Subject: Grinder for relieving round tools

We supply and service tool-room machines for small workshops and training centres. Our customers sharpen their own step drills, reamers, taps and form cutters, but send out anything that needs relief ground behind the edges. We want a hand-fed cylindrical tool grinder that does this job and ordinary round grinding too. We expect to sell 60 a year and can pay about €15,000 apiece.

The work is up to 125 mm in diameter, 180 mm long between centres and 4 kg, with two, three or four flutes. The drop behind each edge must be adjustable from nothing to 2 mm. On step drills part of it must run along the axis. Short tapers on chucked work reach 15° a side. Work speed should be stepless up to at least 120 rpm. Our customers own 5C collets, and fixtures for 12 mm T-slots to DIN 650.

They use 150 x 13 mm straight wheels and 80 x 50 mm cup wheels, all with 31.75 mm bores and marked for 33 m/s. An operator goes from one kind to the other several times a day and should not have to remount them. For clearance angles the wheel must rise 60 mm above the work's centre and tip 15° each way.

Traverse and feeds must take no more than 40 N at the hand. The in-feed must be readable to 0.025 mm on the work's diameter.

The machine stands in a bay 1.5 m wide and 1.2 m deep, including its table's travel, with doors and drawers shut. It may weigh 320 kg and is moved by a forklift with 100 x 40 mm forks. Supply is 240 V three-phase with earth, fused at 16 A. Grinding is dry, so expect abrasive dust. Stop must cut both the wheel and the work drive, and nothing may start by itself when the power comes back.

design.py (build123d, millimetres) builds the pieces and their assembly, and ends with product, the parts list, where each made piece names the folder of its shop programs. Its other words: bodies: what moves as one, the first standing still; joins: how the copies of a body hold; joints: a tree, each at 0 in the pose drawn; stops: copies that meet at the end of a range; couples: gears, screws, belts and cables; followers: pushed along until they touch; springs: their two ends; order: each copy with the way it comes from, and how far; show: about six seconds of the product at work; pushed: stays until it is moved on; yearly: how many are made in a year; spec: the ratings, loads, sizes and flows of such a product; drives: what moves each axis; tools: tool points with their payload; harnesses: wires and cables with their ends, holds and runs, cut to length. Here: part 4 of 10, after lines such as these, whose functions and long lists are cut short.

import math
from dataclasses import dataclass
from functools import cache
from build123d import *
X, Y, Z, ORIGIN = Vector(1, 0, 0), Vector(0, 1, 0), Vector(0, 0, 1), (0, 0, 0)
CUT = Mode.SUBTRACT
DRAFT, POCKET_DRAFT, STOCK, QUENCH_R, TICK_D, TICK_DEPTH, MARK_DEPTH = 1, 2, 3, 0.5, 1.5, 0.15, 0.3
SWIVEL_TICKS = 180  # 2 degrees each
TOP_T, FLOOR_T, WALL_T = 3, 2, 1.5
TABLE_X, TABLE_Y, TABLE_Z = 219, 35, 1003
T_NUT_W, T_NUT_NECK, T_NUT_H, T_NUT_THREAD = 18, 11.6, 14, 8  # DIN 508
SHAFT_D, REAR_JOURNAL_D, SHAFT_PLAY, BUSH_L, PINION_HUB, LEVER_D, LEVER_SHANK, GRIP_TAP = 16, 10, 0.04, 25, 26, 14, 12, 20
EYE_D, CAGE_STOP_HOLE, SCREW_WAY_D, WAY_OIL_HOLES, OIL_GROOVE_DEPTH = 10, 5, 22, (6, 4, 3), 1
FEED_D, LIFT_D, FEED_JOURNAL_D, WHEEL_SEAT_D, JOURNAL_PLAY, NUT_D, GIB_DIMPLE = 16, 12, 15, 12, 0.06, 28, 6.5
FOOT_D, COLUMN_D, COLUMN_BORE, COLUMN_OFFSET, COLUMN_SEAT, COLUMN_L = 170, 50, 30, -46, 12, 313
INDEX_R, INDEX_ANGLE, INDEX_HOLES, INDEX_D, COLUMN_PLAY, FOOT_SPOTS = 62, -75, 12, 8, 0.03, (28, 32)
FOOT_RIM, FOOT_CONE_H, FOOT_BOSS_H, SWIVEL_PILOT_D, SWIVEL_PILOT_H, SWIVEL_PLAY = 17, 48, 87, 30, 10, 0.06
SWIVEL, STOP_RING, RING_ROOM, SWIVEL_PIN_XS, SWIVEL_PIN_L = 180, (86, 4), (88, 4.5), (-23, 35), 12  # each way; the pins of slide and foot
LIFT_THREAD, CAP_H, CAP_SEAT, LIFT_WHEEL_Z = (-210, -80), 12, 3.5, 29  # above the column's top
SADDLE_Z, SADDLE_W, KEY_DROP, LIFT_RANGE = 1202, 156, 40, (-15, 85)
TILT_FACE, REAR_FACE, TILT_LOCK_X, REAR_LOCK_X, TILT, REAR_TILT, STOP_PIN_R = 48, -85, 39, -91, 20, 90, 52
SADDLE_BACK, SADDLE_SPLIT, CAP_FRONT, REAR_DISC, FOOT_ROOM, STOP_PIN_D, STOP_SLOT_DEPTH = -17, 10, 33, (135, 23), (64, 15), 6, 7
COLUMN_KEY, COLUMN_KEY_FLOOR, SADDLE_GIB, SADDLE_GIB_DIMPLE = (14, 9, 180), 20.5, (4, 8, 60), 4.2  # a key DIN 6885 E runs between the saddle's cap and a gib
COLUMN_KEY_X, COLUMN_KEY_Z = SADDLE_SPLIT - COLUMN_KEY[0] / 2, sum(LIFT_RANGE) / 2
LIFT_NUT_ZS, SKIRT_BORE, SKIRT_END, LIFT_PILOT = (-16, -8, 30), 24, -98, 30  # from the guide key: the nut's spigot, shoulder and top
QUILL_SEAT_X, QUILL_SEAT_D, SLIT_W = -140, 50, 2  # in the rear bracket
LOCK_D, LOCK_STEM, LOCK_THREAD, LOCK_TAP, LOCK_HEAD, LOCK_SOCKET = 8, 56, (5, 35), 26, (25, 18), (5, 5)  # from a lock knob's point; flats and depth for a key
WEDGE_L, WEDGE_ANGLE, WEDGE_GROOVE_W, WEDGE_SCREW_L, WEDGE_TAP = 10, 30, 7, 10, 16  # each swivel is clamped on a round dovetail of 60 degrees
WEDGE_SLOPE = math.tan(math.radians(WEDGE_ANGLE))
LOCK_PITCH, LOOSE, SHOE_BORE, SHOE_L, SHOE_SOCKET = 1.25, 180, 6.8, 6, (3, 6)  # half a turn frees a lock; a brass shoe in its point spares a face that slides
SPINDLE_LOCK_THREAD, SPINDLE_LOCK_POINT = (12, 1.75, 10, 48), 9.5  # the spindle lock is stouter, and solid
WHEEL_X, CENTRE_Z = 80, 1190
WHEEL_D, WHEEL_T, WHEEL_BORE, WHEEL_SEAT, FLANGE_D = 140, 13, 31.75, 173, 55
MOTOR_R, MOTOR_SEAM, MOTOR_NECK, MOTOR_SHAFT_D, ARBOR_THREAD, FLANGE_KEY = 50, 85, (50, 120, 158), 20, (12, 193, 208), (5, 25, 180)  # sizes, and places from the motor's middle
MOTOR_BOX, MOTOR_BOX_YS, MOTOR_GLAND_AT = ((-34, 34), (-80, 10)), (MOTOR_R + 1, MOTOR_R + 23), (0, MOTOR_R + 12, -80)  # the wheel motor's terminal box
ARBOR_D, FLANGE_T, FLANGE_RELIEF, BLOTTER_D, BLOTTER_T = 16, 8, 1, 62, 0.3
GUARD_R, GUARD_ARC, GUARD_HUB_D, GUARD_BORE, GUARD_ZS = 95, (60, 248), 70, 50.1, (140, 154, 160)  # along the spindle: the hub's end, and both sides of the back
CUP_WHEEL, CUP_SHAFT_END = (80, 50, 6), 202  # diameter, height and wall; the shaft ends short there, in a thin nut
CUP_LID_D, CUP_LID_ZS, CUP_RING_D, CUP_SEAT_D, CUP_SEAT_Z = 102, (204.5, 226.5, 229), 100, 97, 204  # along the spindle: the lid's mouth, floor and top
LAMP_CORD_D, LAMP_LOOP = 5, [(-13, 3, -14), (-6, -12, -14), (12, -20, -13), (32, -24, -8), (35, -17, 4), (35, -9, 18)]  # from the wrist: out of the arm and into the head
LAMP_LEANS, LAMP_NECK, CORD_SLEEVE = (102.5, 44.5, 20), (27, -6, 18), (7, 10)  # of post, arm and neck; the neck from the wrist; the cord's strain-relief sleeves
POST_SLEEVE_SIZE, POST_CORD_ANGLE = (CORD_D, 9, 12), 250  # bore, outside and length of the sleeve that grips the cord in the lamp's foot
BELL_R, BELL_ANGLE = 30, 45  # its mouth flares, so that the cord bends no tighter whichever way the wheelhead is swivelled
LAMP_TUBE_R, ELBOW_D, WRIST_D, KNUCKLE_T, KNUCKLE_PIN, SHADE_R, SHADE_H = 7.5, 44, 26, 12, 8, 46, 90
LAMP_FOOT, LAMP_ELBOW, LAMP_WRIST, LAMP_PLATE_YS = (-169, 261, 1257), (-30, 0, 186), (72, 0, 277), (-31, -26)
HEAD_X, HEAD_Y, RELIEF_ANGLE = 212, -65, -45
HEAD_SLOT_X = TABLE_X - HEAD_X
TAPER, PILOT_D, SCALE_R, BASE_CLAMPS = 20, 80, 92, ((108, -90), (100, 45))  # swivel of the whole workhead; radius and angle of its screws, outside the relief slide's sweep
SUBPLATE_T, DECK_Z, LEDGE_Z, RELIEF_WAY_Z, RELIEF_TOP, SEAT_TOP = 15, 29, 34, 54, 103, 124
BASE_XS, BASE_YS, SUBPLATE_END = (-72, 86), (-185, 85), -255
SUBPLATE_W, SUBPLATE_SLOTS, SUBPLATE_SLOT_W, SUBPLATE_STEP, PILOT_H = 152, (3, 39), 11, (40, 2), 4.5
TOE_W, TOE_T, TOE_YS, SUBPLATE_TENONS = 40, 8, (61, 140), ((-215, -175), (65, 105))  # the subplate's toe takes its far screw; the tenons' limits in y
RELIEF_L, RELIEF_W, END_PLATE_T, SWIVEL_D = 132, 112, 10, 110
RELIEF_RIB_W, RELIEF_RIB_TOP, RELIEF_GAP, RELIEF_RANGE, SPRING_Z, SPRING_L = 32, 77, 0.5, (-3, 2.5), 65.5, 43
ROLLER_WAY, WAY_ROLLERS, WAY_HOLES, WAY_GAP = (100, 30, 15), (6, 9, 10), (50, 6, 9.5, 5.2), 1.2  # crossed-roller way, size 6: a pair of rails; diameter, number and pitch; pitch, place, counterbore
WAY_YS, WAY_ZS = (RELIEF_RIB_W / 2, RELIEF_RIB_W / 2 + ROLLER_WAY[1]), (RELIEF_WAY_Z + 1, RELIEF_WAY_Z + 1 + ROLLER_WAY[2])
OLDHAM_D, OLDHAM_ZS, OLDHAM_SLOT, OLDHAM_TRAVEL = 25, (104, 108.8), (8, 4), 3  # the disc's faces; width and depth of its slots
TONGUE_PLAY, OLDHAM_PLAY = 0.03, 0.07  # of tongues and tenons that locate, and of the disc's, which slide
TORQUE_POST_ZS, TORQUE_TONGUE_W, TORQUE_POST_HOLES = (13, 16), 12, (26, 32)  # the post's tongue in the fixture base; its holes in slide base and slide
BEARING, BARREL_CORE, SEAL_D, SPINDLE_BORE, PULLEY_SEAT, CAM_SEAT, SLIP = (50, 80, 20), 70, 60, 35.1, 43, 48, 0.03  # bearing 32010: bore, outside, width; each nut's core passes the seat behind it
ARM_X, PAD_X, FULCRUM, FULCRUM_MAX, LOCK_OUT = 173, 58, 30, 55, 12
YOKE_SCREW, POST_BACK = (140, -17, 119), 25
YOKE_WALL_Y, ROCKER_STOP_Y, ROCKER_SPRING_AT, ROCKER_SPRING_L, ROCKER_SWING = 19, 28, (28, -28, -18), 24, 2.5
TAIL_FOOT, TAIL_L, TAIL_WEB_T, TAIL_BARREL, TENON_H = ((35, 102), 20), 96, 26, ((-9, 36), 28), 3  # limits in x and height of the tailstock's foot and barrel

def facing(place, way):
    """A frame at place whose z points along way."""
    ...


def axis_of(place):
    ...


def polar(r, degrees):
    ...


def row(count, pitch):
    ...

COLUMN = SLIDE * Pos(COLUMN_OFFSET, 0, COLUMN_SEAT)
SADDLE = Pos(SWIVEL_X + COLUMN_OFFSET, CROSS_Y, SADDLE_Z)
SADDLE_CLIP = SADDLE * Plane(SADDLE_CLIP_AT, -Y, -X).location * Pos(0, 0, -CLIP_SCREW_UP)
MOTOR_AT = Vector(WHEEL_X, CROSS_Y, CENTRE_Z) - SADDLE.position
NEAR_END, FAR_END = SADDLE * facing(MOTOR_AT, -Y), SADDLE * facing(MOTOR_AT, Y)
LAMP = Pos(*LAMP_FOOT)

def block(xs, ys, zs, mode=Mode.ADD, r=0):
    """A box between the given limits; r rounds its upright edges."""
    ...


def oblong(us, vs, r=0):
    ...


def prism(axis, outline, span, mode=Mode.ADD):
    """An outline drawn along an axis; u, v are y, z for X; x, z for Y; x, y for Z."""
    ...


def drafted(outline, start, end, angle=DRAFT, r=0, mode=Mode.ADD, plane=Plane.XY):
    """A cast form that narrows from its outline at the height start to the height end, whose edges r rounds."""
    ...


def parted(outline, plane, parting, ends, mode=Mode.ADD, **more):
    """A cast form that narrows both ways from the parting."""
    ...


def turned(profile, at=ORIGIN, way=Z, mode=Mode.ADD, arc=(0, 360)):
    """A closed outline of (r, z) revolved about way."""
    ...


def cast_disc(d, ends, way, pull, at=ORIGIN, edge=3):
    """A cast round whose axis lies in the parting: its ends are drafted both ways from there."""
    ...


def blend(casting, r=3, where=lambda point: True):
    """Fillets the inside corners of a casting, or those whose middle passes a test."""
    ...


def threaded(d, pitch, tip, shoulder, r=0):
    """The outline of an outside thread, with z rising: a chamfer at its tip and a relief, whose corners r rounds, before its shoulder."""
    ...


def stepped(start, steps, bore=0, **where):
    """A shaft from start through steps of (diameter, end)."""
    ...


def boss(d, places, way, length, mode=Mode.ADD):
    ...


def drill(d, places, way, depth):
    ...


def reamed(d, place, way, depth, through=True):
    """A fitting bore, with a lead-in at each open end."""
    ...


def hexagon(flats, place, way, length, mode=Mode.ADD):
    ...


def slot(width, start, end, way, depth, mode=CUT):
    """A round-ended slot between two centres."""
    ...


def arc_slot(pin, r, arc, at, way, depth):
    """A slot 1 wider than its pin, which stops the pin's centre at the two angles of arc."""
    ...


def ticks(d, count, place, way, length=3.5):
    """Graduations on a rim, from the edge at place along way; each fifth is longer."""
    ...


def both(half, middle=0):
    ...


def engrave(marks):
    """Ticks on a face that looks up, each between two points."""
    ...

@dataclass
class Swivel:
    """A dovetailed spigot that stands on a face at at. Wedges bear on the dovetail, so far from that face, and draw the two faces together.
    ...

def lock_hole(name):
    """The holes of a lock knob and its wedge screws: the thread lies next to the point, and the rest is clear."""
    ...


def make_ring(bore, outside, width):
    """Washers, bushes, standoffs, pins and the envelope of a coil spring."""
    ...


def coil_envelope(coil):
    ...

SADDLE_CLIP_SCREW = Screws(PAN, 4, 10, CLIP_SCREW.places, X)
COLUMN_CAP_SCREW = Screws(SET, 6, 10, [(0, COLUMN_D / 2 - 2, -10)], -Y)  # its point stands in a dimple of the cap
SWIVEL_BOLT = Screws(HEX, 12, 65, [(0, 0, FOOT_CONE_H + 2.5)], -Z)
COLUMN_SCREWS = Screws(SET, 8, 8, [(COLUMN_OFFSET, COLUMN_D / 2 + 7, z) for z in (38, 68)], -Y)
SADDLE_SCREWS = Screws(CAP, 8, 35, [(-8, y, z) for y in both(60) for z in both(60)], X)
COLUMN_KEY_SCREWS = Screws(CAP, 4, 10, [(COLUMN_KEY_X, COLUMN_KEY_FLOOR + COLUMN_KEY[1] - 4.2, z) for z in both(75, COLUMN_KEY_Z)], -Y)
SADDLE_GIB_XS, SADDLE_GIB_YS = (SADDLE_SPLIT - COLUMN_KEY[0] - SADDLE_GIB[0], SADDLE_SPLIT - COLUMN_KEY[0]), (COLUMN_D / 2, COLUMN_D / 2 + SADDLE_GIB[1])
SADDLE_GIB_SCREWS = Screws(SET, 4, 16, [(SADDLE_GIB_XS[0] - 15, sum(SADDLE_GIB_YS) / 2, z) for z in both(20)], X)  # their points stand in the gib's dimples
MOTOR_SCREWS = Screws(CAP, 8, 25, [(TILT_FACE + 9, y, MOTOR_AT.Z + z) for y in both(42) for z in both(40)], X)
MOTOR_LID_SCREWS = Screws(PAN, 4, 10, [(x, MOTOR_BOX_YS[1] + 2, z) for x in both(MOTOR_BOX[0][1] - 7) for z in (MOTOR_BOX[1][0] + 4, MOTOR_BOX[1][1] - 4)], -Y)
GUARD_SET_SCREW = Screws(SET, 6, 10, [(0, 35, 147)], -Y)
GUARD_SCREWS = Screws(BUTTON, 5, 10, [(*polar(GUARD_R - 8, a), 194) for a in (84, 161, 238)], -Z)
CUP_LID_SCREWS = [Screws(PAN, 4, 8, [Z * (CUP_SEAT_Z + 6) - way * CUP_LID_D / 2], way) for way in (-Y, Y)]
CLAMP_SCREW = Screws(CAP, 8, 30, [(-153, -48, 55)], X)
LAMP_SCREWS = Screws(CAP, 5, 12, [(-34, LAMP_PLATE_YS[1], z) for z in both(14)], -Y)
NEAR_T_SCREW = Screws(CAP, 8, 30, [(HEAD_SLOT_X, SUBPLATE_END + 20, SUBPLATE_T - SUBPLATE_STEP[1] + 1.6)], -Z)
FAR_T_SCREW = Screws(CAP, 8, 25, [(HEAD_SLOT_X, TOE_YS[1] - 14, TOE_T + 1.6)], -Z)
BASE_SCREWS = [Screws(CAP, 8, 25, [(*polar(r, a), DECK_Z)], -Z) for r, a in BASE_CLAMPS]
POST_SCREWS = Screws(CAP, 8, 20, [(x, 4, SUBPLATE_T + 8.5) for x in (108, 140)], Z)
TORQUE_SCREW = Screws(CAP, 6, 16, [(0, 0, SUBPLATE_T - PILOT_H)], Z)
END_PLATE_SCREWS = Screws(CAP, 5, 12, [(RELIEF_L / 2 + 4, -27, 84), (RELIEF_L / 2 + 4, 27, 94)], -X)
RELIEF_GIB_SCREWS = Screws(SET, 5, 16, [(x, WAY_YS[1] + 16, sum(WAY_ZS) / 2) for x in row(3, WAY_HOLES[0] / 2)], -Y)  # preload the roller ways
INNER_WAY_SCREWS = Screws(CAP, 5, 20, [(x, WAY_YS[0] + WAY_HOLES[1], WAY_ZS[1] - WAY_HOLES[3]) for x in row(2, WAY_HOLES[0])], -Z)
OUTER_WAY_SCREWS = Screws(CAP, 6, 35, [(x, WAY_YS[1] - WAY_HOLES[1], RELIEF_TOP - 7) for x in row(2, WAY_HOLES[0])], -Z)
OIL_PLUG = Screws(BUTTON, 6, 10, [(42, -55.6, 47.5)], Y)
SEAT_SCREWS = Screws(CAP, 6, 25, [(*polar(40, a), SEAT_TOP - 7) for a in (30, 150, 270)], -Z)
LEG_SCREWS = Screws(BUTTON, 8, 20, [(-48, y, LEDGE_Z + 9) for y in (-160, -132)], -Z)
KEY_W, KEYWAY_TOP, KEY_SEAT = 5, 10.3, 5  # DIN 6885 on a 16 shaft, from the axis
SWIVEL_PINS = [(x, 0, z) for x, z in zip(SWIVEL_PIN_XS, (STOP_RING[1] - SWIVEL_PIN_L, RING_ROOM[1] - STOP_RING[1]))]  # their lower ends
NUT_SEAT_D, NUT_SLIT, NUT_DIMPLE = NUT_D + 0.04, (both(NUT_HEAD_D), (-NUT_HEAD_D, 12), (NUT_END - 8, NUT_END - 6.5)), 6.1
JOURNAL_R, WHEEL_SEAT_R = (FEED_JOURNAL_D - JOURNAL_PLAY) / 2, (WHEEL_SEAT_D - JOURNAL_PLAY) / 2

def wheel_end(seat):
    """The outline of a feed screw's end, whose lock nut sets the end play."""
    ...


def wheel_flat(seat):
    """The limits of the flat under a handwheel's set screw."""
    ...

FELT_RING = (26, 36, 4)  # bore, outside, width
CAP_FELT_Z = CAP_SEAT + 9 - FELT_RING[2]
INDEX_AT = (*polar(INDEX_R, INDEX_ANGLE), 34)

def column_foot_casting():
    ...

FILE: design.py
def make_column_foot():
    with BuildPart() as foot:
        add(column_foot_casting())
        boss(FOOT_D, [ORIGIN], Z, FOOT_BOSS_H, Mode.INTERSECT)
        drill(FOOT_SPOTS[0], [(0, 0, FOOT_CONE_H)], Z, 2 * STOCK)
        drill(FOOT_SPOTS[1], [INDEX_AT], Z, STOCK)
        reamed(COLUMN_D, (COLUMN_OFFSET, 0, FOOT_BOSS_H), -Z, FOOT_BOSS_H - COLUMN_SEAT, through=False)
        stepped(0, [RING_ROOM], mode=CUT)
        reamed(SWIVEL_PILOT_D, Z * RING_ROOM[1], Z, SWIVEL_PILOT_H + 0.5 - RING_ROOM[1], through=False)
        drill(STOP_PIN_D, SWIVEL_PINS[1:], Z, SWIVEL_PIN_L)
        drill(INDEX_D, [INDEX_AT], -Z, INDEX_AT[2])
        SWIVEL_BOLT.clear()
        COLUMN_SCREWS.tap()
        ticks(FOOT_D, SWIVEL_TICKS, ORIGIN, Z)
    return foot.part


def make_stop_ring():
    """The pins of slide and foot each run half a turn in it: the column swivels one whole turn and no more, and its cords can't wind up."""
    with BuildPart() as ring:
        stepped(0, [STOP_RING], SWIVEL_PILOT_D + 0.2)
        for x, middle in zip(SWIVEL_PIN_XS, (180, 0)):
            arc_slot(STOP_PIN_D, abs(x), both(SWIVEL / 2, middle), ORIGIN, Z, STOP_RING[1])
    return ring.part


def make_index_pin():
    with BuildPart() as pin:
        turned([(0, -41), (3, -41), (INDEX_D / 2 - 0.02, -39.5), (INDEX_D / 2 - 0.02, 0), (10, 0, -0.5), (10, 11, 2), (0, 11)])
    return pin.part


IN_COLUMN, KEY_DOG_D, KEY_SLOT_W = COLUMN.inverse() * SADDLE, 10, 10.5
KEY_SLOT_ZS = [IN_COLUMN.position.Z - KEY_DROP + lift - math.copysign((KEY_SLOT_W - KEY_DOG_D) / 2, lift) for lift in LIFT_RANGE]
COLUMN_KEY_ENDS = [Vector(COLUMN_KEY_X, COLUMN_KEY_FLOOR, z) for z in both((COLUMN_KEY[2] - COLUMN_KEY[0]) / 2, COLUMN_KEY_Z)]
COLUMN_KEY_SEAT = [end + IN_COLUMN.position for end in COLUMN_KEY_ENDS]
SADDLE_KEYWAY = (SADDLE_GIB_XS[0] - 0.5, SADDLE_SPLIT), (0, SADDLE_GIB_YS[1] + 0.5), both(SADDLE_W)
COLUMN_FLAT = both(10), (COLUMN_D / 2 - 1, COLUMN_D / 2), (18, 64)  # under the set screws


def make_column():
    with BuildPart() as column:
        turned(oblong((COLUMN_BORE / 2, (COLUMN_D - COLUMN_PLAY) / 2), (0, COLUMN_L), -0.5))
        slot(KEY_SLOT_W, *[(0, 0, z) for z in KEY_SLOT_ZS], X, COLUMN_D)
        slot(COLUMN_KEY[0], *COLUMN_KEY_SEAT, Y, COLUMN_KEY[1])
        COLUMN_KEY_SCREWS.moved(IN_COLUMN).tap()
        block(*COLUMN_FLAT, CUT)
        COLUMN_CAP_SCREW.moved(Pos(0, 2, COLUMN_L)).tap()
    return column.part


def make_column_key():
    with BuildPart() as key:
        slot(COLUMN_KEY[0], *COLUMN_KEY_ENDS, Y, COLUMN_KEY[1], Mode.ADD)
        COLUMN_KEY_SCREWS.clear(sink=COLUMN_KEY[1])
    return key.part


def make_saddle_gib():
    """Its screws take up all play on the column's key, so that the wheelhead keeps its bearing while it is raised."""
    with BuildPart() as gib:
        block(SADDLE_GIB_XS, SADDLE_GIB_YS, both(SADDLE_GIB[2] / 2))
        drill(SADDLE_GIB_DIMPLE, SADDLE_GIB_SCREWS.tips, -X, SADDLE_GIB[0])
    return gib.part


def make_column_cap():
    spigot, r, felt = (COLUMN_BORE - SHAFT_PLAY) / 2, COLUMN_D / 2 - 0.05, FELT_RING[1] / 2
    with BuildPart() as cap:
        turned([(WHEEL_SEAT_D / 2, -20, -0.5), (spigot, -20, -1), (spigot, 0), (r, 0), (r, CAP_H), (felt, CAP_H), (felt, CAP_FELT_Z), (13, CAP_FELT_Z, -0.5), (13, CAP_SEAT),
                (WHEEL_SEAT_D / 2, CAP_SEAT)])  # seats for a 51101 and its felt
        ticks(2 * r, 1, (0, 0, CAP_H), -Z)  # index line
        drill(NUT_DIMPLE, COLUMN_CAP_SCREW.tips, Y, STOCK)
    return cap.part


def make_lift_screw():  # Tr12x2
    """Its pilot finds the nut inside the column."""
    (tip, end), root = LIFT_THREAD, 4.5
    with BuildPart() as screw:
        turned([(0, tip - LIFT_PILOT), (root, tip - LIFT_PILOT, -1), (root, tip), (LIFT_D / 2, tip + 1.5), (LIFT_D / 2, end), (root, end + 1.5), (root, -26, 2), (10, -26, -0.5), (10, -20.1),
                (WHEEL_SEAT_R, -20.1), *wheel_end(LIFT_WHEEL_Z)])
        block(*wheel_flat(LIFT_WHEEL_Z), CUT)
    return screw.part


def make_lift_nut():
    (end, shoulder, top), r, spigot = LIFT_NUT_ZS, COLUMN_BORE / 2 - 0.05, SKIRT_BORE / 2 + SLIP
    with BuildPart() as nut:
        turned([(LIFT_D / 2, end), (spigot, end, -0.5), (spigot, shoulder), (r, shoulder, -0.5), (r, top, -1), (LIFT_D / 2, top)])
        drill(KEY_DOG_D, [(7.5, 0, 0)], X, 8)
    return nut.part


def make_nut_skirt():
    """It hangs behind the column's slot, and keeps grit off the lift screw."""
    with BuildPart() as skirt:
        turned(oblong((SKIRT_BORE / 2, COLUMN_BORE / 2 - 0.25), (SKIRT_END, LIFT_NUT_ZS[1]), -0.5))
    return skirt.part


GUIDE_D, GUIDE_PITCH, GUIDE_THREAD, DRIVER_SLOT = 12, 1.5, (26, 47), (1.5, 3)


def make_guide_key():
    """It passes free through the column's slot, and hangs the saddle on the lift nut."""
    (start, end), (width, depth) = GUIDE_THREAD, DRIVER_SLOT
    dog = KEY_DOG_D / 2 - 0.02
    with BuildPart() as key:
        turned([(0, 8), (dog, 8, -0.5), (dog, start), (6, start + 1), (6, end, -1), (0, end)])
        block(both(6), both(width / 2), (end - depth, end), CUT)
    return key.part


TILT_SWIVEL = Swivel(60, 16, TILT_FACE - TILT_LOCK_X, X * TILT_FACE, -X, (90, 210, 330))
REAR_SWIVEL = Swivel(64, 12, REAR_FACE - REAR_LOCK_X, X * REAR_FACE, -X, (90, 285))
TILT_INDEX = (TILT_FACE, *polar(SADDLE_W / 2 - 1.2, 60))


def stop_pin_at(face):
    return face, -STOP_PIN_R, 0


def column_bore():
    drill(COLUMN_D, [(0, 0, -SADDLE_W)], Z, 2 * SADDLE_W)
    drill(FOOT_ROOM[0], [(0, 0, FOOT_ROOM[1] - SADDLE_W / 2)], -Z, SADDLE_W)  # passes over the foot's boss


def saddle_casting():
    """It is parted on its plane of symmetry; two ribs carry the rear swivel past the column."""
    half, (disc, thick) = SADDLE_W / 2, REAR_DISC
    front = REAR_FACE + thick
    with BuildPart() as casting:
        drafted(oblong((front - 5, SADDLE_BACK + 3), both(59)), 0, 40, plane=Plane.XZ)
        prism("Z", [(SADDLE_BACK + 2, -36), (SADDLE_BACK + 2, 0), (front - 4, 0), (front - 4, -21)], both(half), Mode.INTERSECT)
        drafted(oblong((front - 2, SADDLE_BACK + 1), (-35, 33), 8), 40, 0, POCKET_DRAFT, mode=CUT, plane=Plane.XZ)
        drafted(oblong((SADDLE_BACK - 1.3, SADDLE_SPLIT + STOCK + 1.3), both(half + 1.3), 4), 0, half, r=2, plane=Plane.XZ)
        cast_disc(disc, (REAR_FACE - 2, front - 1), X, Y)
        cast_disc(REAR_SWIVEL.d + 2 * STOCK, (REAR_FACE - REAR_SWIVEL.length - 2, REAR_FACE), X, Y)
        split(bisect_by=Plane.XZ)
        blend(casting, 2)
        mirror(about=Plane.XZ)
    return casting.part


def make_saddle():
    with BuildPart() as saddle:
        add(saddle_casting())
        block((REAR_FACE, SADDLE_SPLIT), both(SADDLE_W), both(SADDLE_W), Mode.INTERSECT)
        REAR_SWIVEL.spigot()
        column_bore()
        lock_hole("height lock")
        block(*SADDLE_KEYWAY, CUT)
        SADDLE_GIB_SCREWS.tap()
        drill(STOP_PIN_D, [stop_pin_at(REAR_FACE)], X, 10)
        SADDLE_SCREWS.clear(sink=12)
    return saddle.part


def saddle_cap_casting():
    half, parting, top = SADDLE_W / 2, SADDLE_SPLIT - STOCK, TILT_FACE + STOCK
    with BuildPart() as casting:
        turned([(0, parting), (SADDLE_W, parting), (SADDLE_W, CAP_FRONT), (half - 1, CAP_FRONT, 3), (half - 1.5, top), (0, top)], way=X)
        drafted(oblong(both(half + 0.3), both(half + 0.8), 3), parting, top, mode=Mode.INTERSECT, plane=Plane.YZ)
    return casting.part


def make_saddle_cap():
    with BuildPart() as cap:
        add(saddle_cap_casting())
        block((SADDLE_SPLIT, TILT_FACE), both(SADDLE_W), both(SADDLE_W), Mode.INTERSECT)
        column_bore()
        TILT_SWIVEL.socket()
        lock_hole("tilt lock")
        drill(TICK_D, [TILT_INDEX], -X, 5.5)
        drill(GUIDE_D, [(0, 0, -KEY_DROP)], X, TILT_FACE)
        drill(STOP_PIN_D, [stop_pin_at(TILT_FACE)], -X, 10)
        SADDLE_SCREWS.tap(SADDLE_W)
        SADDLE_CLIP_SCREW.moved(SADDLE.inverse() * SADDLE_CLIP).tap()
    return cap.part


def make_lock_knob():
    """From its dog point at z = 0. Its head is knurled, and takes a key."""
    (d, high), (flats, depth) = LOCK_HEAD, LOCK_SOCKET
    top = LOCK_STEM + high
    with BuildPart() as knob:
        turned([(0, 0), (2.75, 0, -0.3), (2.75, LOCK_THREAD[0] - 0.35), *threaded(LOCK_D, LOCK_PITCH, *LOCK_THREAD)[1:], (LOCK_D / 2, LOCK_THREAD[1]), (LOCK_D / 2, LOCK_STEM),
                (d / 2, LOCK_STEM, 1), (d / 2, top, 5), (0, top)])
        drill(SHOE_SOCKET[0], [ORIGIN], Z, SHOE_SOCKET[1])
        hexagon(flats, Z * top, -Z, depth, CUT)
        drill(flats, [Z * top], -Z, depth + 1.5)
    return knob.part


def make_spindle_lock():
    """From its point, which enters the spindle's wall and holds it while the chuck or the cam nut is turned."""
    (d, high), (*_, start, end), point = LOCK_HEAD, SPINDLE_LOCK_THREAD, SPINDLE_LOCK_POINT / 2
    with BuildPart() as lock:
        turned([(0, 0), (point, 0, -0.5), (point, start), *threaded(*SPINDLE_LOCK_THREAD)[1:], (d / 2, end, 1), (d / 2, end + high, 5), (0, end + high)])
    return lock.part


def make_lock_wedge():
    """From its back; its bevel lies on a swivel's dovetail."""
    r = SHOE_BORE / 2 - 0.1
    tip = -WEDGE_L - r * WEDGE_SLOPE + 0.3
    with BuildPart() as wedge:
        turned([(0, tip), (r, tip), (r, 0, -0.3), (0, 0)])
        split(bisect_by=Plane(Pos(0, 0, -WEDGE_L) * Rot(0, -WEDGE_ANGLE, 0)))
    return wedge.part


def make_lock_shoe():
    r, stem, end = SHOE_BORE / 2 - 0.1, (SHOE_SOCKET[0] + 0.03) / 2, SHOE_SOCKET[1] - 1.5
    with BuildPart() as shoe:
        turned([(0, -SHOE_L), (r, -SHOE_L), (r, 0, -0.5), (stem, 0), (stem, end, -0.3), (0, end)])
    return shoe.part


TILT_DISC_T, MOTOR_FACE = 12, TILT_FACE + 24


def tilt_plate_casting():
    r, back, front, spigot = SADDLE_W / 2 + STOCK, TILT_FACE - STOCK, TILT_FACE + TILT_DISC_T, TILT_SWIVEL.d / 2 + STOCK
    with BuildPart() as casting:
        turned([(0, back - TILT_SWIVEL.length), (spigot, back - TILT_SWIVEL.length, 2), (spigot + 0.5, back, 3), (r + 0.5, back), (r, front), (0, front)], way=X)
        drafted([(-54, -63, 14), (54, -63, 14), (54, 40, 10), (20, 72, 10), (-20, 72, 10), (-54, 40, 10)], front, MOTOR_FACE + STOCK, plane=Plane.YZ)
        blend(casting, 2)
    return casting.part


def make_tilt_plate():
    with BuildPart() as plate:
        add(tilt_plate_casting())
        boss(SADDLE_W, [TILT_SWIVEL.at], X, MOTOR_FACE - TILT_FACE, Mode.INTERSECT)
        TILT_SWIVEL.spigot()
        arc_slot(STOP_PIN_D, STOP_PIN_R, both(TILT, 180), TILT_SWIVEL.at, X, STOP_SLOT_DEPTH)
        MOTOR_SCREWS.clear(sink=9)
        ticks(SADDLE_W, SWIVEL_TICKS, TILT_SWIVEL.at, X)
    return plate.part


MOTOR_STUD_PITCH, MOTOR_STUD_Y, MOTOR_STUD_Z = 13, MOTOR_BOX_YS[0] + 6, -10  # on the terminal board
MOTOR_TERMINALS = [(x, MOTOR_STUD_Y, MOTOR_STUD_Z) for x in row(4, MOTOR_STUD_PITCH)]  # M4 studs: three phases, then the frame's earth


def make_wheel_motor():
    (floor, rim), (left, right), (near, far) = MOTOR_BOX_YS, *MOTOR_BOX
    pad, (neck, root, end) = TILT_FACE + 24 - MOTOR_AT.X, MOTOR_NECK
    half = [(MOTOR_SHAFT_D / 2 + 0.1, end), (neck / 2, end), (neck / 2, root), (38, root, 4), (MOTOR_R, root - 12, 8), (MOTOR_R, MOTOR_SEAM), (MOTOR_R - 1, MOTOR_SEAM)]
    with BuildPart() as motor:
        turned([*half, *[(p[0], -p[1], *p[2:]) for p in reversed(half)]])
        block((pad, pad + 14), both(50), both(54))
        block((pad, -30), both(30), both(54))
        prism("Y", oblong(*MOTOR_BOX, 5), (floor - 16, rim))
        prism("Y", oblong((left + 3, right - 3), (near + 8, far - 8), 2), MOTOR_BOX_YS, CUT)
        block((left + 3, right - 3), (floor, MOTOR_STUD_Y), both(5, MOTOR_STUD_Z))
        boss(4, MOTOR_TERMINALS, Y, 7)
        drill(12, [MOTOR_GLAND_AT], Z, 8)
        MOTOR_LID_SCREWS.tap(2)
        MOTOR_SCREWS.moved(NEAR_END.inverse() * SADDLE).tap(4)
    return motor.part


def make_motor_lid():
    with BuildPart() as lid:
        prism("Y", oblong(*MOTOR_BOX, 5), (MOTOR_BOX_YS[1], MOTOR_LID_SCREWS.places[0][1]))
        MOTOR_LID_SCREWS.clear()
    return lid.part


def make_warning_plate():
    """Printed: let both wheels come to rest before you reach in or turn the column."""
    (near, far), top = MOTOR_BOX[1], MOTOR_LID_SCREWS.places[0][1]
    with BuildPart() as plate:
        prism("Y", oblong(both(28), (near + 13, far - 13), 3), (top, top + 1))
    return plate.part


def make_wheel_shaft():
    (d, shoulder, end), (key, length, middle), collar = ARBOR_THREAD, FLANGE_KEY, WHEEL_SEAT - 10
    with BuildPart() as shaft:
        stepped(-CUP_SHAFT_END, [(d, -shoulder), (ARBOR_D, -collar), (MOTOR_SHAFT_D, collar), (ARBOR_D, shoulder), (d, end)])
        for side, tip in ((-1, CUP_SHAFT_END), (1, end)):
            slot(key, *[(key, 0, z) for z in both((length - key) / 2, side * middle)], X, 4)
            hexagon(5, (0, 0, side * tip), -side * Z, 6, CUT)  # a key holds the shaft while a wheel is changed
    return shaft.part


def make_inner_flange():
    arbor = WHEEL_BORE / 2 - 0.025
    with BuildPart() as flange:
        turned([(ARBOR_D / 2, -10, -0.5), (16, -10), (FLANGE_D / 2, -4), (FLANGE_D / 2, 0), (21, 0), (21, -FLANGE_RELIEF), (arbor, -FLANGE_RELIEF), (arbor, WHEEL_T - 1, -0.5),
                (ARBOR_D / 2, WHEEL_T - 1, -0.5)])  # wheel arbor 31.75
        block((0, KEYWAY_TOP), both(KEY_W / 2), (-10, WHEEL_T), CUT)
    return flange.part

def make_outer_flange():
    """It is keyed, so that a wheel which slips can't turn its nut."""
    with BuildPart() as flange:
        turned([(ARBOR_D / 2, FLANGE_RELIEF), (21, FLANGE_RELIEF), (21, 0), (FLANGE_D / 2, 0), (FLANGE_D / 2, 3), (13, FLANGE_T), (ARBOR_D / 2, FLANGE_T, -0.5)])
        block((0, KEYWAY_TOP), both(KEY_W / 2), (0, FLANGE_T), CUT)
    return flange.part


def make_blotter():
    """Paper between a wheel and each of its flanges."""
    with BuildPart() as blotter:
        stepped(0, [(BLOTTER_D, BLOTTER_T)], math.ceil(WHEEL_BORE))
    return blotter.part


def make_cup_wheel():  # ISO 525 type 6
    d, high, wall = CUP_WHEEL
    with BuildPart() as wheel:
        turned([(WHEEL_BORE / 2, 0), (d / 2, 0), (d / 2, high), (d / 2 - wall, high), (d / 2 - wall, WHEEL_T, 2), (WHEEL_BORE / 2, WHEEL_T)])
    return wheel.part


WHEEL_HOOD, CUP_HOOD = (GUARD_R, 15, 192, GUARD_ARC), (52.5, 9, 216, None)  # radius, rim, reach, and arc unless it goes all round
GUARD_SPOT, CUP_LID_BORE = GUARD_ZS[2] - 0.5, CUP_SEAT_D + 0.2


def guard_casting(radius, rim, reach, arc):
    """A hood, parted at the inside of its back."""
    (end, back, parting), hub, hole, top = GUARD_ZS, GUARD_HUB_D / 2, GUARD_BORE / 2 - STOCK, reach + 2
    with BuildPart() as casting:
        turned([(hub - 5, end + 5), (hub - 0.5, end + 5), (hub - 0.5, back, 5), (radius - 0.2, back, 4), (radius, parting), (radius - 0.9, top), (radius - rim + 0.4, top),
                (radius - rim - 0.8, parting, 3), (hub - 5, parting)])
        for face in (back - 30, top) if arc else ():
            drafted([(0, 0), *[polar(2 * radius, a) for a in (arc[1], sum(arc) / 2 + 180, arc[0])]], face, parting, POCKET_DRAFT, mode=CUT)
        turned([(hole + 0.4, end), (hub - 0.5, end, 2), (hub, parting), (hub - 5, parting + 2), (hole - 0.3, parting + 2), (hole - 0.4, parting)])
    return casting.part


def machined_guard(hood, *screws):
    with BuildPart() as guard:
        add(guard_casting(*hood))
        boss(4 * hood[0], [ORIGIN], Z, hood[2], Mode.INTERSECT)
        stepped(0, [(GUARD_BORE, GUARD_SPOT), (GUARD_HUB_D + 1, hood[2])], mode=CUT)
        for pattern in (GUARD_SET_SCREW, *screws):
            pattern.tap()
    return guard.part


def make_wheel_guard():
    return machined_guard(WHEEL_HOOD, GUARD_SCREWS)


def make_cup_guard():
    """A closed ring, from which only the cup wheel's face stands out. As the wheel wears it is set back along the motor's neck, by 20 at most."""
    with BuildPart() as guard:
        add(machined_guard(CUP_HOOD, *CUP_LID_SCREWS))
        stepped(GUARD_ZS[0], [(CUP_RING_D, CUP_SEAT_Z), (CUP_SEAT_D, CUP_HOOD[2])], mode=Mode.INTERSECT)
    return guard.part


def make_cup_lid():
    """It shuts the cup wheel in while the other wheel is at work."""
    (mouth, floor, top), bore = CUP_LID_ZS, CUP_LID_BORE / 2
    with BuildPart() as lid:
        turned([(bore, mouth, -0.5), (CUP_LID_D / 2, mouth, -0.5), (CUP_LID_D / 2, top, 2), (0, top), (0, floor), (bore, floor)])
        for screw in CUP_LID_SCREWS:
            screw.clear()
    return lid.part


def make_guard_cover():
    with BuildPart() as cover:
        turned(oblong((58, GUARD_R - 2), (0, FLOOR_T)), arc=GUARD_ARC)
        GUARD_SCREWS.moved(Pos(0, 0, -WHEEL_HOOD[2])).clear()
    return cover.part


def rear_bracket_casting():
    """It is parted on the plane of the swivel's axis and the quill's seat."""
    ear = both(21.5, QUILL_SEAT_X - 1), both(20, CLAMP_SCREW.places[0][2])
    with BuildPart() as casting:
        cast_disc(132, (-2.5, 17), -X, Y, REAR_SWIVEL.at, edge=-13)
        split(bisect_by=Plane.XZ)
        drafted(oblong((REAR_FACE - 14, REAR_FACE + 2), (40, 76), 3), 0, 10, r=2, plane=Plane.XZ)  # for the lock knob
        drafted(oblong((QUILL_SEAT_X - 40.5, REAR_FACE - 12.5), (25.5, 85.5), 6), 0, 40, r=4, plane=Plane.XZ)
        drafted([(QUILL_SEAT_X + 2, 29), (REAR_FACE - 12, 29), (REAR_FACE - 12, -50)], 0, 28, plane=Plane.XZ)
        blend(casting, 2.5)
        mirror(about=Plane.XZ)
        with BuildPart():
            drafted(oblong(*ear, 3), 0, 66, plane=Plane.XZ)
            prism("X", [(0, ear[1][0]), (-64, ear[1][0], 19), (-64, ear[1][1], 19), (0, ear[1][1])], ear[0], Mode.INTERSECT)
        blend(casting)
    return casting.part


def make_rear_bracket():
    """Swivels on the saddle's back; its split bore takes an auxiliary motor spindle, for internal grinding."""
    with BuildPart() as bracket:
        add(rear_bracket_casting())
        block((REAR_FACE, 0), both(SADDLE_W), both(SADDLE_W), CUT)
        drill(QUILL_SEAT_D, [(QUILL_SEAT_X, 0, -SADDLE_W)], Z, 2 * SADDLE_W)
        block(both(SLIT_W / 2, QUILL_SEAT_X), (-SADDLE_W, 0), (0, SADDLE_W), CUT)
        CLAMP_SCREW.tap(6)
        CLAMP_SCREW.clear(sink=30, depth=13)
        REAR_SWIVEL.socket()
        lock_hole("rear lock")
        arc_slot(STOP_PIN_D, STOP_PIN_R, (180, 180 + REAR_TILT), (REAR_FACE - STOP_SLOT_DEPTH, 0, 0), X, STOP_SLOT_DEPTH)
        LAMP_SCREWS.moved(SADDLE.inverse() * LAMP).tap()
    return bracket.part


THUMB_SCREW = [(0, 0), (2.5, 0), (2.5, 17), (6, 17), (6, 22, 1), (0, 22)]  # on each of the lamp's collars
LOOP_ENDS = [facing(end, Vector(out) - Vector(end)) for end, out in (LAMP_LOOP[:2], LAMP_LOOP[:-3:-1])]
SLEEVES = [end * Pos(0, 0, -sunk) for end, sunk in zip(LOOP_ENDS, (4, 1))]


def lamp_way(degrees):
    """A direction in the lamp's plane, so many degrees above +x."""
    x, z = polar(1, degrees)
    return Vector(x, 0, z)


POST_SLEEVE = Plane(lamp_way(POST_CORD_ANGLE) * 2, Y, lamp_way(POST_CORD_ANGLE)).location


def lamp_turned(profile, at, degrees):
    with BuildPart() as round_part:
        turned(profile)
    add(Plane(at, Y, lamp_way(degrees)) * round_part.part)


def knuckle(d, at, way):
    """One disc of a friction joint, with room for the other."""
    boss(d, [at], way, KNUCKLE_T)
    drill(d + 0.4, [at], -way, KNUCKLE_T + 1)


def make_lamp_post():
    with BuildPart() as post:
        prism("Y", [(-43, -22, 3), (10, -22, 20), (10, 22, 20), (-43, 22, 3)], LAMP_PLATE_YS)
        stepped(LAMP_PLATE_YS[0], [(18, 10)], way=Y)
        lamp_turned([(0, 0), (LAMP_TUBE_R, 0), (LAMP_TUBE_R, 114), (11.5, 116), (11.5, 142), (9, 146), (10, 170), (0, 170)], ORIGIN, LAMP_LEANS[0])
        knuckle(ELBOW_D, LAMP_ELBOW, -Y)
        boss(KNUCKLE_PIN, [LAMP_ELBOW], Y, KNUCKLE_T)
        lamp_turned(THUMB_SCREW, lamp_way(LAMP_LEANS[0]) * 132, LAMP_LEANS[0] + 90)
        drill(POST_SLEEVE_SIZE[1], [POST_SLEEVE.position], axis_of(POST_SLEEVE), POST_SLEEVE_SIZE[2])
        LAMP_SCREWS.clear()
    return post.part


def make_lamp_arm():
    wrist = Vector(LAMP_WRIST) - Vector(LAMP_ELBOW)
    with BuildPart() as arm:
        boss(ELBOW_D, [ORIGIN], Y, KNUCKLE_T)
        lamp_turned([(0, 15), (LAMP_TUBE_R, 15), (LAMP_TUBE_R, 97), (13, 97), (13, 105), (10.5, 107), (10.5, 122), (7, 126), (0, 126)], (0, LAMP_TUBE_R + 0.1, 0), LAMP_LEANS[1])
        knuckle(WRIST_D, wrist, Y)
        drill(KNUCKLE_PIN + 0.1, [ORIGIN, wrist], Y, KNUCKLE_T)
        drill(CORD_SLEEVE[0], [wrist + SLEEVES[0].position], axis_of(SLEEVES[0]), 2 * CORD_SLEEVE[1])
        block(both(7, wrist.X), (4, KNUCKLE_T), (wrist.Z + 10, wrist.Z + 33))  # the friction nut's lever, a pressed channel
        block(both(5.5, wrist.X), (4, KNUCKLE_T - 1.5), (wrist.Z + 14, wrist.Z + 33), CUT)
    return arm.part


SHADE = Pos(170, 9, 23) * Rot(0, -10, 0) * Rot(20, 0, 0)  # at its mouth


def make_lamp_head():
    r = SHADE_R
    with BuildPart() as shade:
        turned([(0, 0), (r + 1, 0), (r + 1, 8), (r, 9), (r, 39), (r + 2, 40), (r + 2, 44), (r - 0.5, 45), (r - 6, SHADE_H - 2, 24), (0, SHADE_H)])
        with PolarLocations(0, 27, -130, 270):  # cooling flutes
            with Locations(Pos(r, 0, 24), Pos(r - 2, 0, 58) * Rot(0, -7, 0)):
                Box(3.4, 4, 24, mode=CUT)
    with BuildPart() as room:  # between reflector and bulb
        turned([(0, 0), (r - 3, 0), (r - 8, 56), (13, 56), (23, 42, 10), (23, 8, 20), (0, 8)])
    with BuildPart() as head:
        boss(WRIST_D, [ORIGIN], -Y, KNUCKLE_T)
        boss(KNUCKLE_PIN, [ORIGIN], Y, KNUCKLE_T)
        lamp_turned([(0, 8), (5.5, 8), (5.5, 36), (0, 36)], (0, -6, 0), 33)
        lamp_turned([(0, 0), (12, 0, 2), (12, 18, 3), (6, 22), (6, 30), (18, 44, 12), (20, 64), (22, 64), (22, 70), (30, 100), (30, 122), (0, 122)], LAMP_NECK, LAMP_LEANS[2])
        lamp_turned(THUMB_SCREW, Vector(LAMP_NECK) + lamp_way(LAMP_LEANS[2]) * 12, LAMP_LEANS[2] + 90)
        drill(CORD_SLEEVE[0], [SLEEVES[1].position], axis_of(SLEEVES[1]), 2 * CORD_SLEEVE[1])
        add(SHADE * shade.part)
        add(SHADE * room.part, mode=CUT)
    return head.part


def make_cord_sleeve():
    return make_ring(LAMP_CORD_D, CORD_SLEEVE[0] + 0.2, CORD_SLEEVE[1])


def make_post_sleeve():
    bore, outside, length = POST_SLEEVE_SIZE
    leg, stem = BELL_R * math.tan(math.radians(BELL_ANGLE / 2)), outside / 2 + 0.1
    r, z, _ = Vector(bore / 2, length + leg) + Vector(polar(leg + 1, 90 - BELL_ANGLE))
    with BuildPart() as sleeve:
        turned([(bore / 2, 0), (stem, 0), (stem, length), (r + 1, z - 2), (r, z), (bore / 2, length + leg, BELL_R)])
    return sleeve.part


# ---------------------------------------------------------------- workhead: base, relief slide and rocker
def make_t_nut():  # DIN 508
    with BuildPart() as nut:
        block(both(T_NUT_W / 2), both(T_NUT_W / 2), (-T_NUT_H / 2, 0))
        block(both(T_NUT_NECK / 2), both(T_NUT_W / 2), (0, T_NUT_H / 2))
        Hole(T_NUT_THREAD / 2)
    return nut.part


SUBPLATE_LIP = both(SUBPLATE_W), both(SUBPLATE_STEP[0], SUBPLATE_END), (SUBPLATE_T - SUBPLATE_STEP[1], SUBPLATE_T)
BOLT_SLOTS = [[(HEAD_SLOT_X + x, y, 0) for y in (SUBPLATE_END, NEAR_T_SCREW.places[0][1])] for x in row(*SUBPLATE_SLOTS)]
TAPER_SCALE = [[(*polar(r, 90 + a), SUBPLATE_T) for r in (SCALE_R - (6 if a % 10 else 8), SCALE_R)] for a in row(TAPER + 1, 2)]


def make_subplate():
    """Its tenons keep it in line with the table, and both of its screws lie open: the workhead can be shifted as a whole."""
    (rear, front), (left, right), (root, tip) = both(SUBPLATE_W / 2, HEAD_SLOT_X), both(TOE_W / 2, HEAD_SLOT_X), TOE_YS
    with BuildPart() as plate:
        slot(2 * SCALE_R, (0, SUBPLATE_END, 0), ORIGIN, Z, SUBPLATE_T, Mode.ADD)
        block((rear, front), (SUBPLATE_END, SCALE_R + 6), (0, SUBPLATE_T), Mode.INTERSECT, r=6)
        prism("Z", [(0, 0), (front, 0), (front, SCALE_R, 12), (0, SCALE_R)], (0, SUBPLATE_T))  # takes the right base screw
        prism("Z", [(rear, 0), (front, 0), (front, SCALE_R), (right, tip, 6), (left, tip, 6), (rear, root)], (0, TOE_T))
        for ys in SUBPLATE_TENONS:  # for T-slot 12
            block(both(TENON_W / 2, HEAD_SLOT_X), ys, (-TENON_H, 0), r=2)
        reamed(PILOT_D, (0, 0, SUBPLATE_T), -Z, PILOT_H + 0.5, through=False)
        drill(TORQUE_SCREW.counterbore, [ORIGIN], Z, SUBPLATE_T)
        engrave(TAPER_SCALE)
        block(*SUBPLATE_LIP, CUT)
        for ends in BOLT_SLOTS:
            slot(SUBPLATE_SLOT_W, *ends, Z, SUBPLATE_T)
        FAR_T_SCREW.clear()
        for screw in BASE_SCREWS:
            screw.tap(4)
    return plate.part


RELIEF_SWIVEL = Swivel(60, 13, 7, Z * DECK_Z, -Z, (105, 225, 345))
HEAD_SWIVEL = Swivel(50, 15, 7.5, Z * (SEAT_TOP + TABLE_Z - CENTRE_Z), -Z, (90, 210, 330))
EAR_X, LEDGE_TOP, LEDGE_END, LEG_PAD = 158, 53, BASE_YS[0] + 34, (-34, BASE_YS[0] + 70)
DECK = [((LEG_PAD[0] + 2, 2 * EAR_X), (LEDGE_END + 2, EAR_X), (DECK_Z, LEDGE_Z)), (both(2 * EAR_X), (LEG_PAD[1] + 2, EAR_X), (DECK_Z, LEDGE_Z))]
LEG_SEAT = (-EAR_X, 15), (2 * BASE_YS[0], LEG_PAD[1] + 40), (LEDGE_Z, LEDGE_Z + 2 * STOCK)


def fixture_base_casting():
    (rear, front), (near, far), parting, pilot, beyond = BASE_XS, BASE_YS, SUBPLATE_T - STOCK, PILOT_D / 2 + STOCK, 2 * EAR_X
    with BuildPart() as casting:
        drafted(oblong((16, EAR_X), (near - 10, LEDGE_END)), parting, LEDGE_TOP)
        prism("Y", [(16, LEDGE_TOP - 10), (27, LEDGE_TOP), (16, LEDGE_TOP)], both(beyond), CUT)
        drafted([(-EAR_X, near - 20), (EAR_X + 10, near - 20), (EAR_X + 10, LEDGE_END), (LEG_PAD[0], LEDGE_END, 4), (*LEG_PAD, 4), (-EAR_X, LEG_PAD[1])], parting, LEDGE_Z + STOCK)
        block(both(beyond), both(beyond), (parting, DECK_Z + STOCK))
        turned([(0, parting), (pilot + 0.2, parting), (pilot, parting - PILOT_H), (0, parting - PILOT_H)])
        blend(casting)
        parted([(rear, near, 3), (front, near, 3), (front, -50, 15), (EAR_X, -22, 6), (EAR_X, 30, 6), (36, 112, 10), (24, far, 6), (rear, far, 6)], Plane.XY, parting, (0, LEDGE_TOP), Mode.INTERSECT)
    return casting.part


INDEX_STEP = both(12), both(9, BASE_YS[1]), (SUBPLATE_T + 2, DECK_Z)  # brings the index line down to the taper scale
BASE_INDEX = [(0, BASE_YS[1] + y, INDEX_STEP[2][0]) for y in (-5, 0)]
TORQUE_SLOT = [(*polar(r, RELIEF_ANGLE + 90), TORQUE_POST_ZS[0]) for r in both(OLDHAM_D / 2)]
WEDGE_SPOT_D, WEDGE_SPOT_RADII = 11, (95, 123)  # spot faces where the wedge screws' holes enter the rim aslant
WEDGE_SPOTS = {side: Vector(*polar(r, side), DECK_Z - RELIEF_SWIVEL.groove) for side, r in zip(RELIEF_SWIVEL.sides[1:], WEDGE_SPOT_RADII)}


def make_fixture_base():
    with BuildPart() as base:
        add(fixture_base_casting())
        for cut in (*DECK, LEG_SEAT, (both(2 * EAR_X), both(2 * EAR_X), (0, SUBPLATE_T))):
            block(*cut, CUT, r=11)
        boss(PILOT_D - SWIVEL_PLAY, [(0, 0, SUBPLATE_T)], -Z, PILOT_H)
        RELIEF_SWIVEL.socket()
        slot(TORQUE_TONGUE_W, *TORQUE_SLOT, Z, DECK_Z)
        TORQUE_SCREW.clear()
        lock_hole("relief lock")
        for side, place in WEDGE_SPOTS.items():
            drill(WEDGE_SPOT_D, [place], polar(1, side), EAR_X)
        for screw, (r, a) in zip(BASE_SCREWS, BASE_CLAMPS):
            arc_slot(screw.d, r, both(TAPER, a), ORIGIN, Z, DECK_Z)
        block(*INDEX_STEP, CUT, r=6)
        engrave([BASE_INDEX])
        POST_SCREWS.clear(sink=9)
        LEG_SCREWS.tap(DECK_Z)
    return base.part


def beside_tongue(width, zs, turn=False):
    """The limits of the two steps that leave a tongue along x, or turned, along y."""
    steps = [(both(OLDHAM_D), (side * width / 2, side * OLDHAM_D)) for side in (-1, 1)]
    return [(*step[::-1 if turn else 1], zs) for step in steps]


TORQUE_TONGUE = beside_tongue(TORQUE_TONGUE_W - TONGUE_PLAY, TORQUE_POST_ZS)
TORQUE_FORK = both(OLDHAM_D), both(OLDHAM_SLOT[0] / 2), (OLDHAM_ZS[0] - OLDHAM_SLOT[1], OLDHAM_ZS[0])
OLDHAM_ENDS = [face + side * (OLDHAM_SLOT[1] - 0.5) for face, side in zip(OLDHAM_ZS, (-1, 1))]
OLDHAM_TONGUES = [beside_tongue(OLDHAM_SLOT[0] - OLDHAM_PLAY, (face, end), turn=end > face) for face, end in zip(OLDHAM_ZS, OLDHAM_ENDS)]


def make_torque_post():
    """It stands on the fixture base, and rises free through the relief slide to the Oldham disc."""
    with BuildPart() as post:
        stepped(TORQUE_POST_ZS[0], [(OLDHAM_D, OLDHAM_ZS[0])])
        chamfer(post.edges().filter_by(GeomType.CIRCLE), 0.5)
        for cut in (*TORQUE_TONGUE, TORQUE_FORK):
            block(*cut, CUT)
        TORQUE_SCREW.tap()
    return post.part


def make_oldham_disc():
    """Its crossed tongues let the head make its stroke in any direction, and keep the spindle parallel while the slide is swivelled under it."""
    with BuildPart() as disc:
        stepped(OLDHAM_ENDS[0], [(OLDHAM_D, OLDHAM_ENDS[1])])
        chamfer(disc.edges().filter_by(GeomType.CIRCLE), 0.5)
        for cut in (*OLDHAM_TONGUES[0], *OLDHAM_TONGUES[1]):
            block(*cut, CUT)
    return disc.part


RELIEF_RIB_XS = (RELIEF_RANGE[1] - RELIEF_L / 2, RELIEF_RANGE[0] + RELIEF_L / 2)  # its ends stop the slide
RELIEF_CHANNELS = [(both(RELIEF_L), (-WAY_YS[1], WAY_YS[1] + RELIEF_GAP), (RELIEF_WAY_Z, WAY_ZS[1])), (both(RELIEF_L), both(sum(WAY_YS) / 2), (WAY_ZS[1], RELIEF_RIB_TOP + 1))]
RELIEF_OIL_WAYS = [[(x, side * WAY_YS[1], RELIEF_WAY_Z) for x in both(side * OIL_PLUG.places[0][0])] for side in (-1, 1)]  # each gutter from the plug that drains it
SLIDE_BASE_Z, SPRING_SEAT_D, TOMMY_D, RELIEF_CHAMFER, OILER_D = DECK_Z + 4, 17, 12, 1.5, 8


def make_slide_base():
    with BuildPart() as base:
        block(both(74), both(54), (SLIDE_BASE_Z, RELIEF_WAY_Z), r=16)
        boss(SWIVEL_D - 4, [RELIEF_SWIVEL.at], Z, SLIDE_BASE_Z - DECK_Z)
        RELIEF_SWIVEL.spigot()
        block(RELIEF_RIB_XS, both(sum(WAY_YS) / 2 - 1), (RELIEF_WAY_Z, WAY_ZS[0]))  # the inner rails lie on this ledge, against the rib
        block(RELIEF_RIB_XS, both(WAY_YS[0]), (RELIEF_WAY_Z, RELIEF_RIB_TOP))
        drill(TORQUE_POST_HOLES[0], [ORIGIN], Z, RELIEF_TOP)
        drill(SPRING_SEAT_D, [(RELIEF_L / 2, 0, SPRING_Z)], -X, SPRING_L)
        for way, turn in zip(RELIEF_OIL_WAYS, (0, 180)):
            slot(WAY_OIL_HOLES[1], *way, -Z, OIL_GROOVE_DEPTH)
            drill(WAY_OIL_HOLES[2], way[:1], -Z, RELIEF_WAY_Z - OIL_PLUG.places[0][2])
            for screws in (OIL_PLUG, INNER_WAY_SCREWS):
                screws.moved(Rot(0, 0, turn)).tap()
    return base.part


def make_relief_slide():
    """It runs on preloaded rollers, which the cam can't cock although it pushes at the height of the spindle."""
    with BuildPart() as slide:
        block(both(RELIEF_L / 2), both(RELIEF_W / 2), (RELIEF_WAY_Z + RELIEF_GAP, RELIEF_TOP))
        chamfer(slide.edges().filter_by(Axis.X).group_by(Axis.Z)[-1], RELIEF_CHAMFER)
        for channel in RELIEF_CHANNELS:
            block(*channel, CUT)
        drill(TORQUE_POST_HOLES[1], [ORIGIN], Z, RELIEF_TOP)
        drill(TOMMY_D, [(50, -RELIEF_W / 2, 79)], Y, 15)  # for a tommy bar
        for turn in (0, 180):
            END_PLATE_SCREWS.moved(Rot(0, 0, turn)).tap()
            OUTER_WAY_SCREWS.moved(Rot(0, 0, turn)).clear(sink=7)
        RELIEF_GIB_SCREWS.tap()
        SEAT_SCREWS.tap()
    return slide.part


def way_rail(back, vee):
    """A rail of a crossed-roller way, from its back to the rollers' line; the root of its vee lies so far from that line."""
    (low, high), y, z = WAY_ZS, sum(WAY_YS) / 2, sum(WAY_ZS) / 2
    side, mouth = math.copysign(1, back - y), vee - WAY_GAP / 2
    face = y + side * WAY_GAP / 2
    prism("X", [(back, low, -0.5), (face, low), (face, z - mouth), (y + side * vee, z), (face, z + mouth), (face, high), (back, high, -0.5)], both(ROLLER_WAY[0] / 2))


def make_inner_way():
    """The rail on the slide base, with the rollers."""
    d, count, pitch = WAY_ROLLERS
    with BuildPart() as way:
        way_rail(WAY_YS[0], (d - 0.1) / math.sqrt(2))
        with Locations(*[Pos(x, sum(WAY_YS) / 2, sum(WAY_ZS) / 2) * Rot(45 + 90 * k, 0, 0) for k, x in enumerate(row(count, pitch))]):
            Cylinder(d / 2, d - 0.4)
        drill(WAY_HOLES[3], INNER_WAY_SCREWS.places, -Z, ROLLER_WAY[2])
        drill(WAY_HOLES[2], INNER_WAY_SCREWS.places, Z, WAY_HOLES[3])
    return way.part


def make_outer_way():
    with BuildPart() as way:
        way_rail(WAY_YS[1], WAY_ROLLERS[0] / math.sqrt(2))
        OUTER_WAY_SCREWS.tap()
        drill(WAY_HOLES[2], [(x, y, WAY_ZS[0]) for x, y, _ in OUTER_WAY_SCREWS.places], Z, WAY_HOLES[3])
    return way.part


RETURN_COIL = {"wire": 2.5, "outer": 16, "active_coils": 9, "free_length": 58, "fitted_length": SPRING_L}  # 270 N
ROCKER_COIL = {"wire": 1, "outer": 8, "active_coils": 10, "free_length": 35, "fitted_length": ROCKER_SPRING_L}  # 33 N


def make_return_spring():
    return coil_envelope(RETURN_COIL)


def make_rocker_spring():
    return coil_envelope(ROCKER_COIL)


END_OILER_AT = (RELIEF_L / 2 + END_PLATE_T, 21, 66)


def make_end_plate():
    inner, outer, half = RELIEF_L / 2, RELIEF_L / 2 + END_PLATE_T, RELIEF_W / 2
    with BuildPart() as plate:
        prism("Z", [(inner, -half), (inner + 1, -half), (outer, 11 - half), (outer, half - 11), (inner + 1, half), (inner, half)], (RELIEF_WAY_Z + RELIEF_GAP, RELIEF_TOP))
        END_PLATE_SCREWS.clear(sink=6)
        drill(OILER_D, [END_OILER_AT], -X, END_PLATE_T)
    return plate.part


def make_swivel_seat():
    r, bore, top = SWIVEL_D / 2, HEAD_SWIVEL.d / 2, SEAT_TOP - RELIEF_TOP
    with BuildPart() as seat:
        turned([(bore, 0, -0.5), (r - 3, 0, -0.5), (r - 3, 8), (r, 8, -0.5), (r, top), (bore, top, -0.5)])
        lock_hole("head lock")
        SEAT_SCREWS.moved(Pos(0, 0, -RELIEF_TOP)).clear(sink=7)
        ticks(SWIVEL_D, SWIVEL_TICKS, (0, 0, top), -Z, 2)
    return seat.part


YOKE_ZS, YOKE_XS, YOKE_YS = (108, 131.5, 148, 185), (128, ARM_X + 23), (YOKE_SCREW[1], 30)  # sole, shoulder, the pivot arm's seat, top
YOKE_FACE, CLAMP_D, CLAMP_SLOT_W = YOKE_SCREW[1] + 10, 8, 8.4
POST_REBATE = (0, 2 * ARM_X), (YOKE_FACE, YOKE_YS[1]), (YOKE_ZS[0], YOKE_ZS[3])
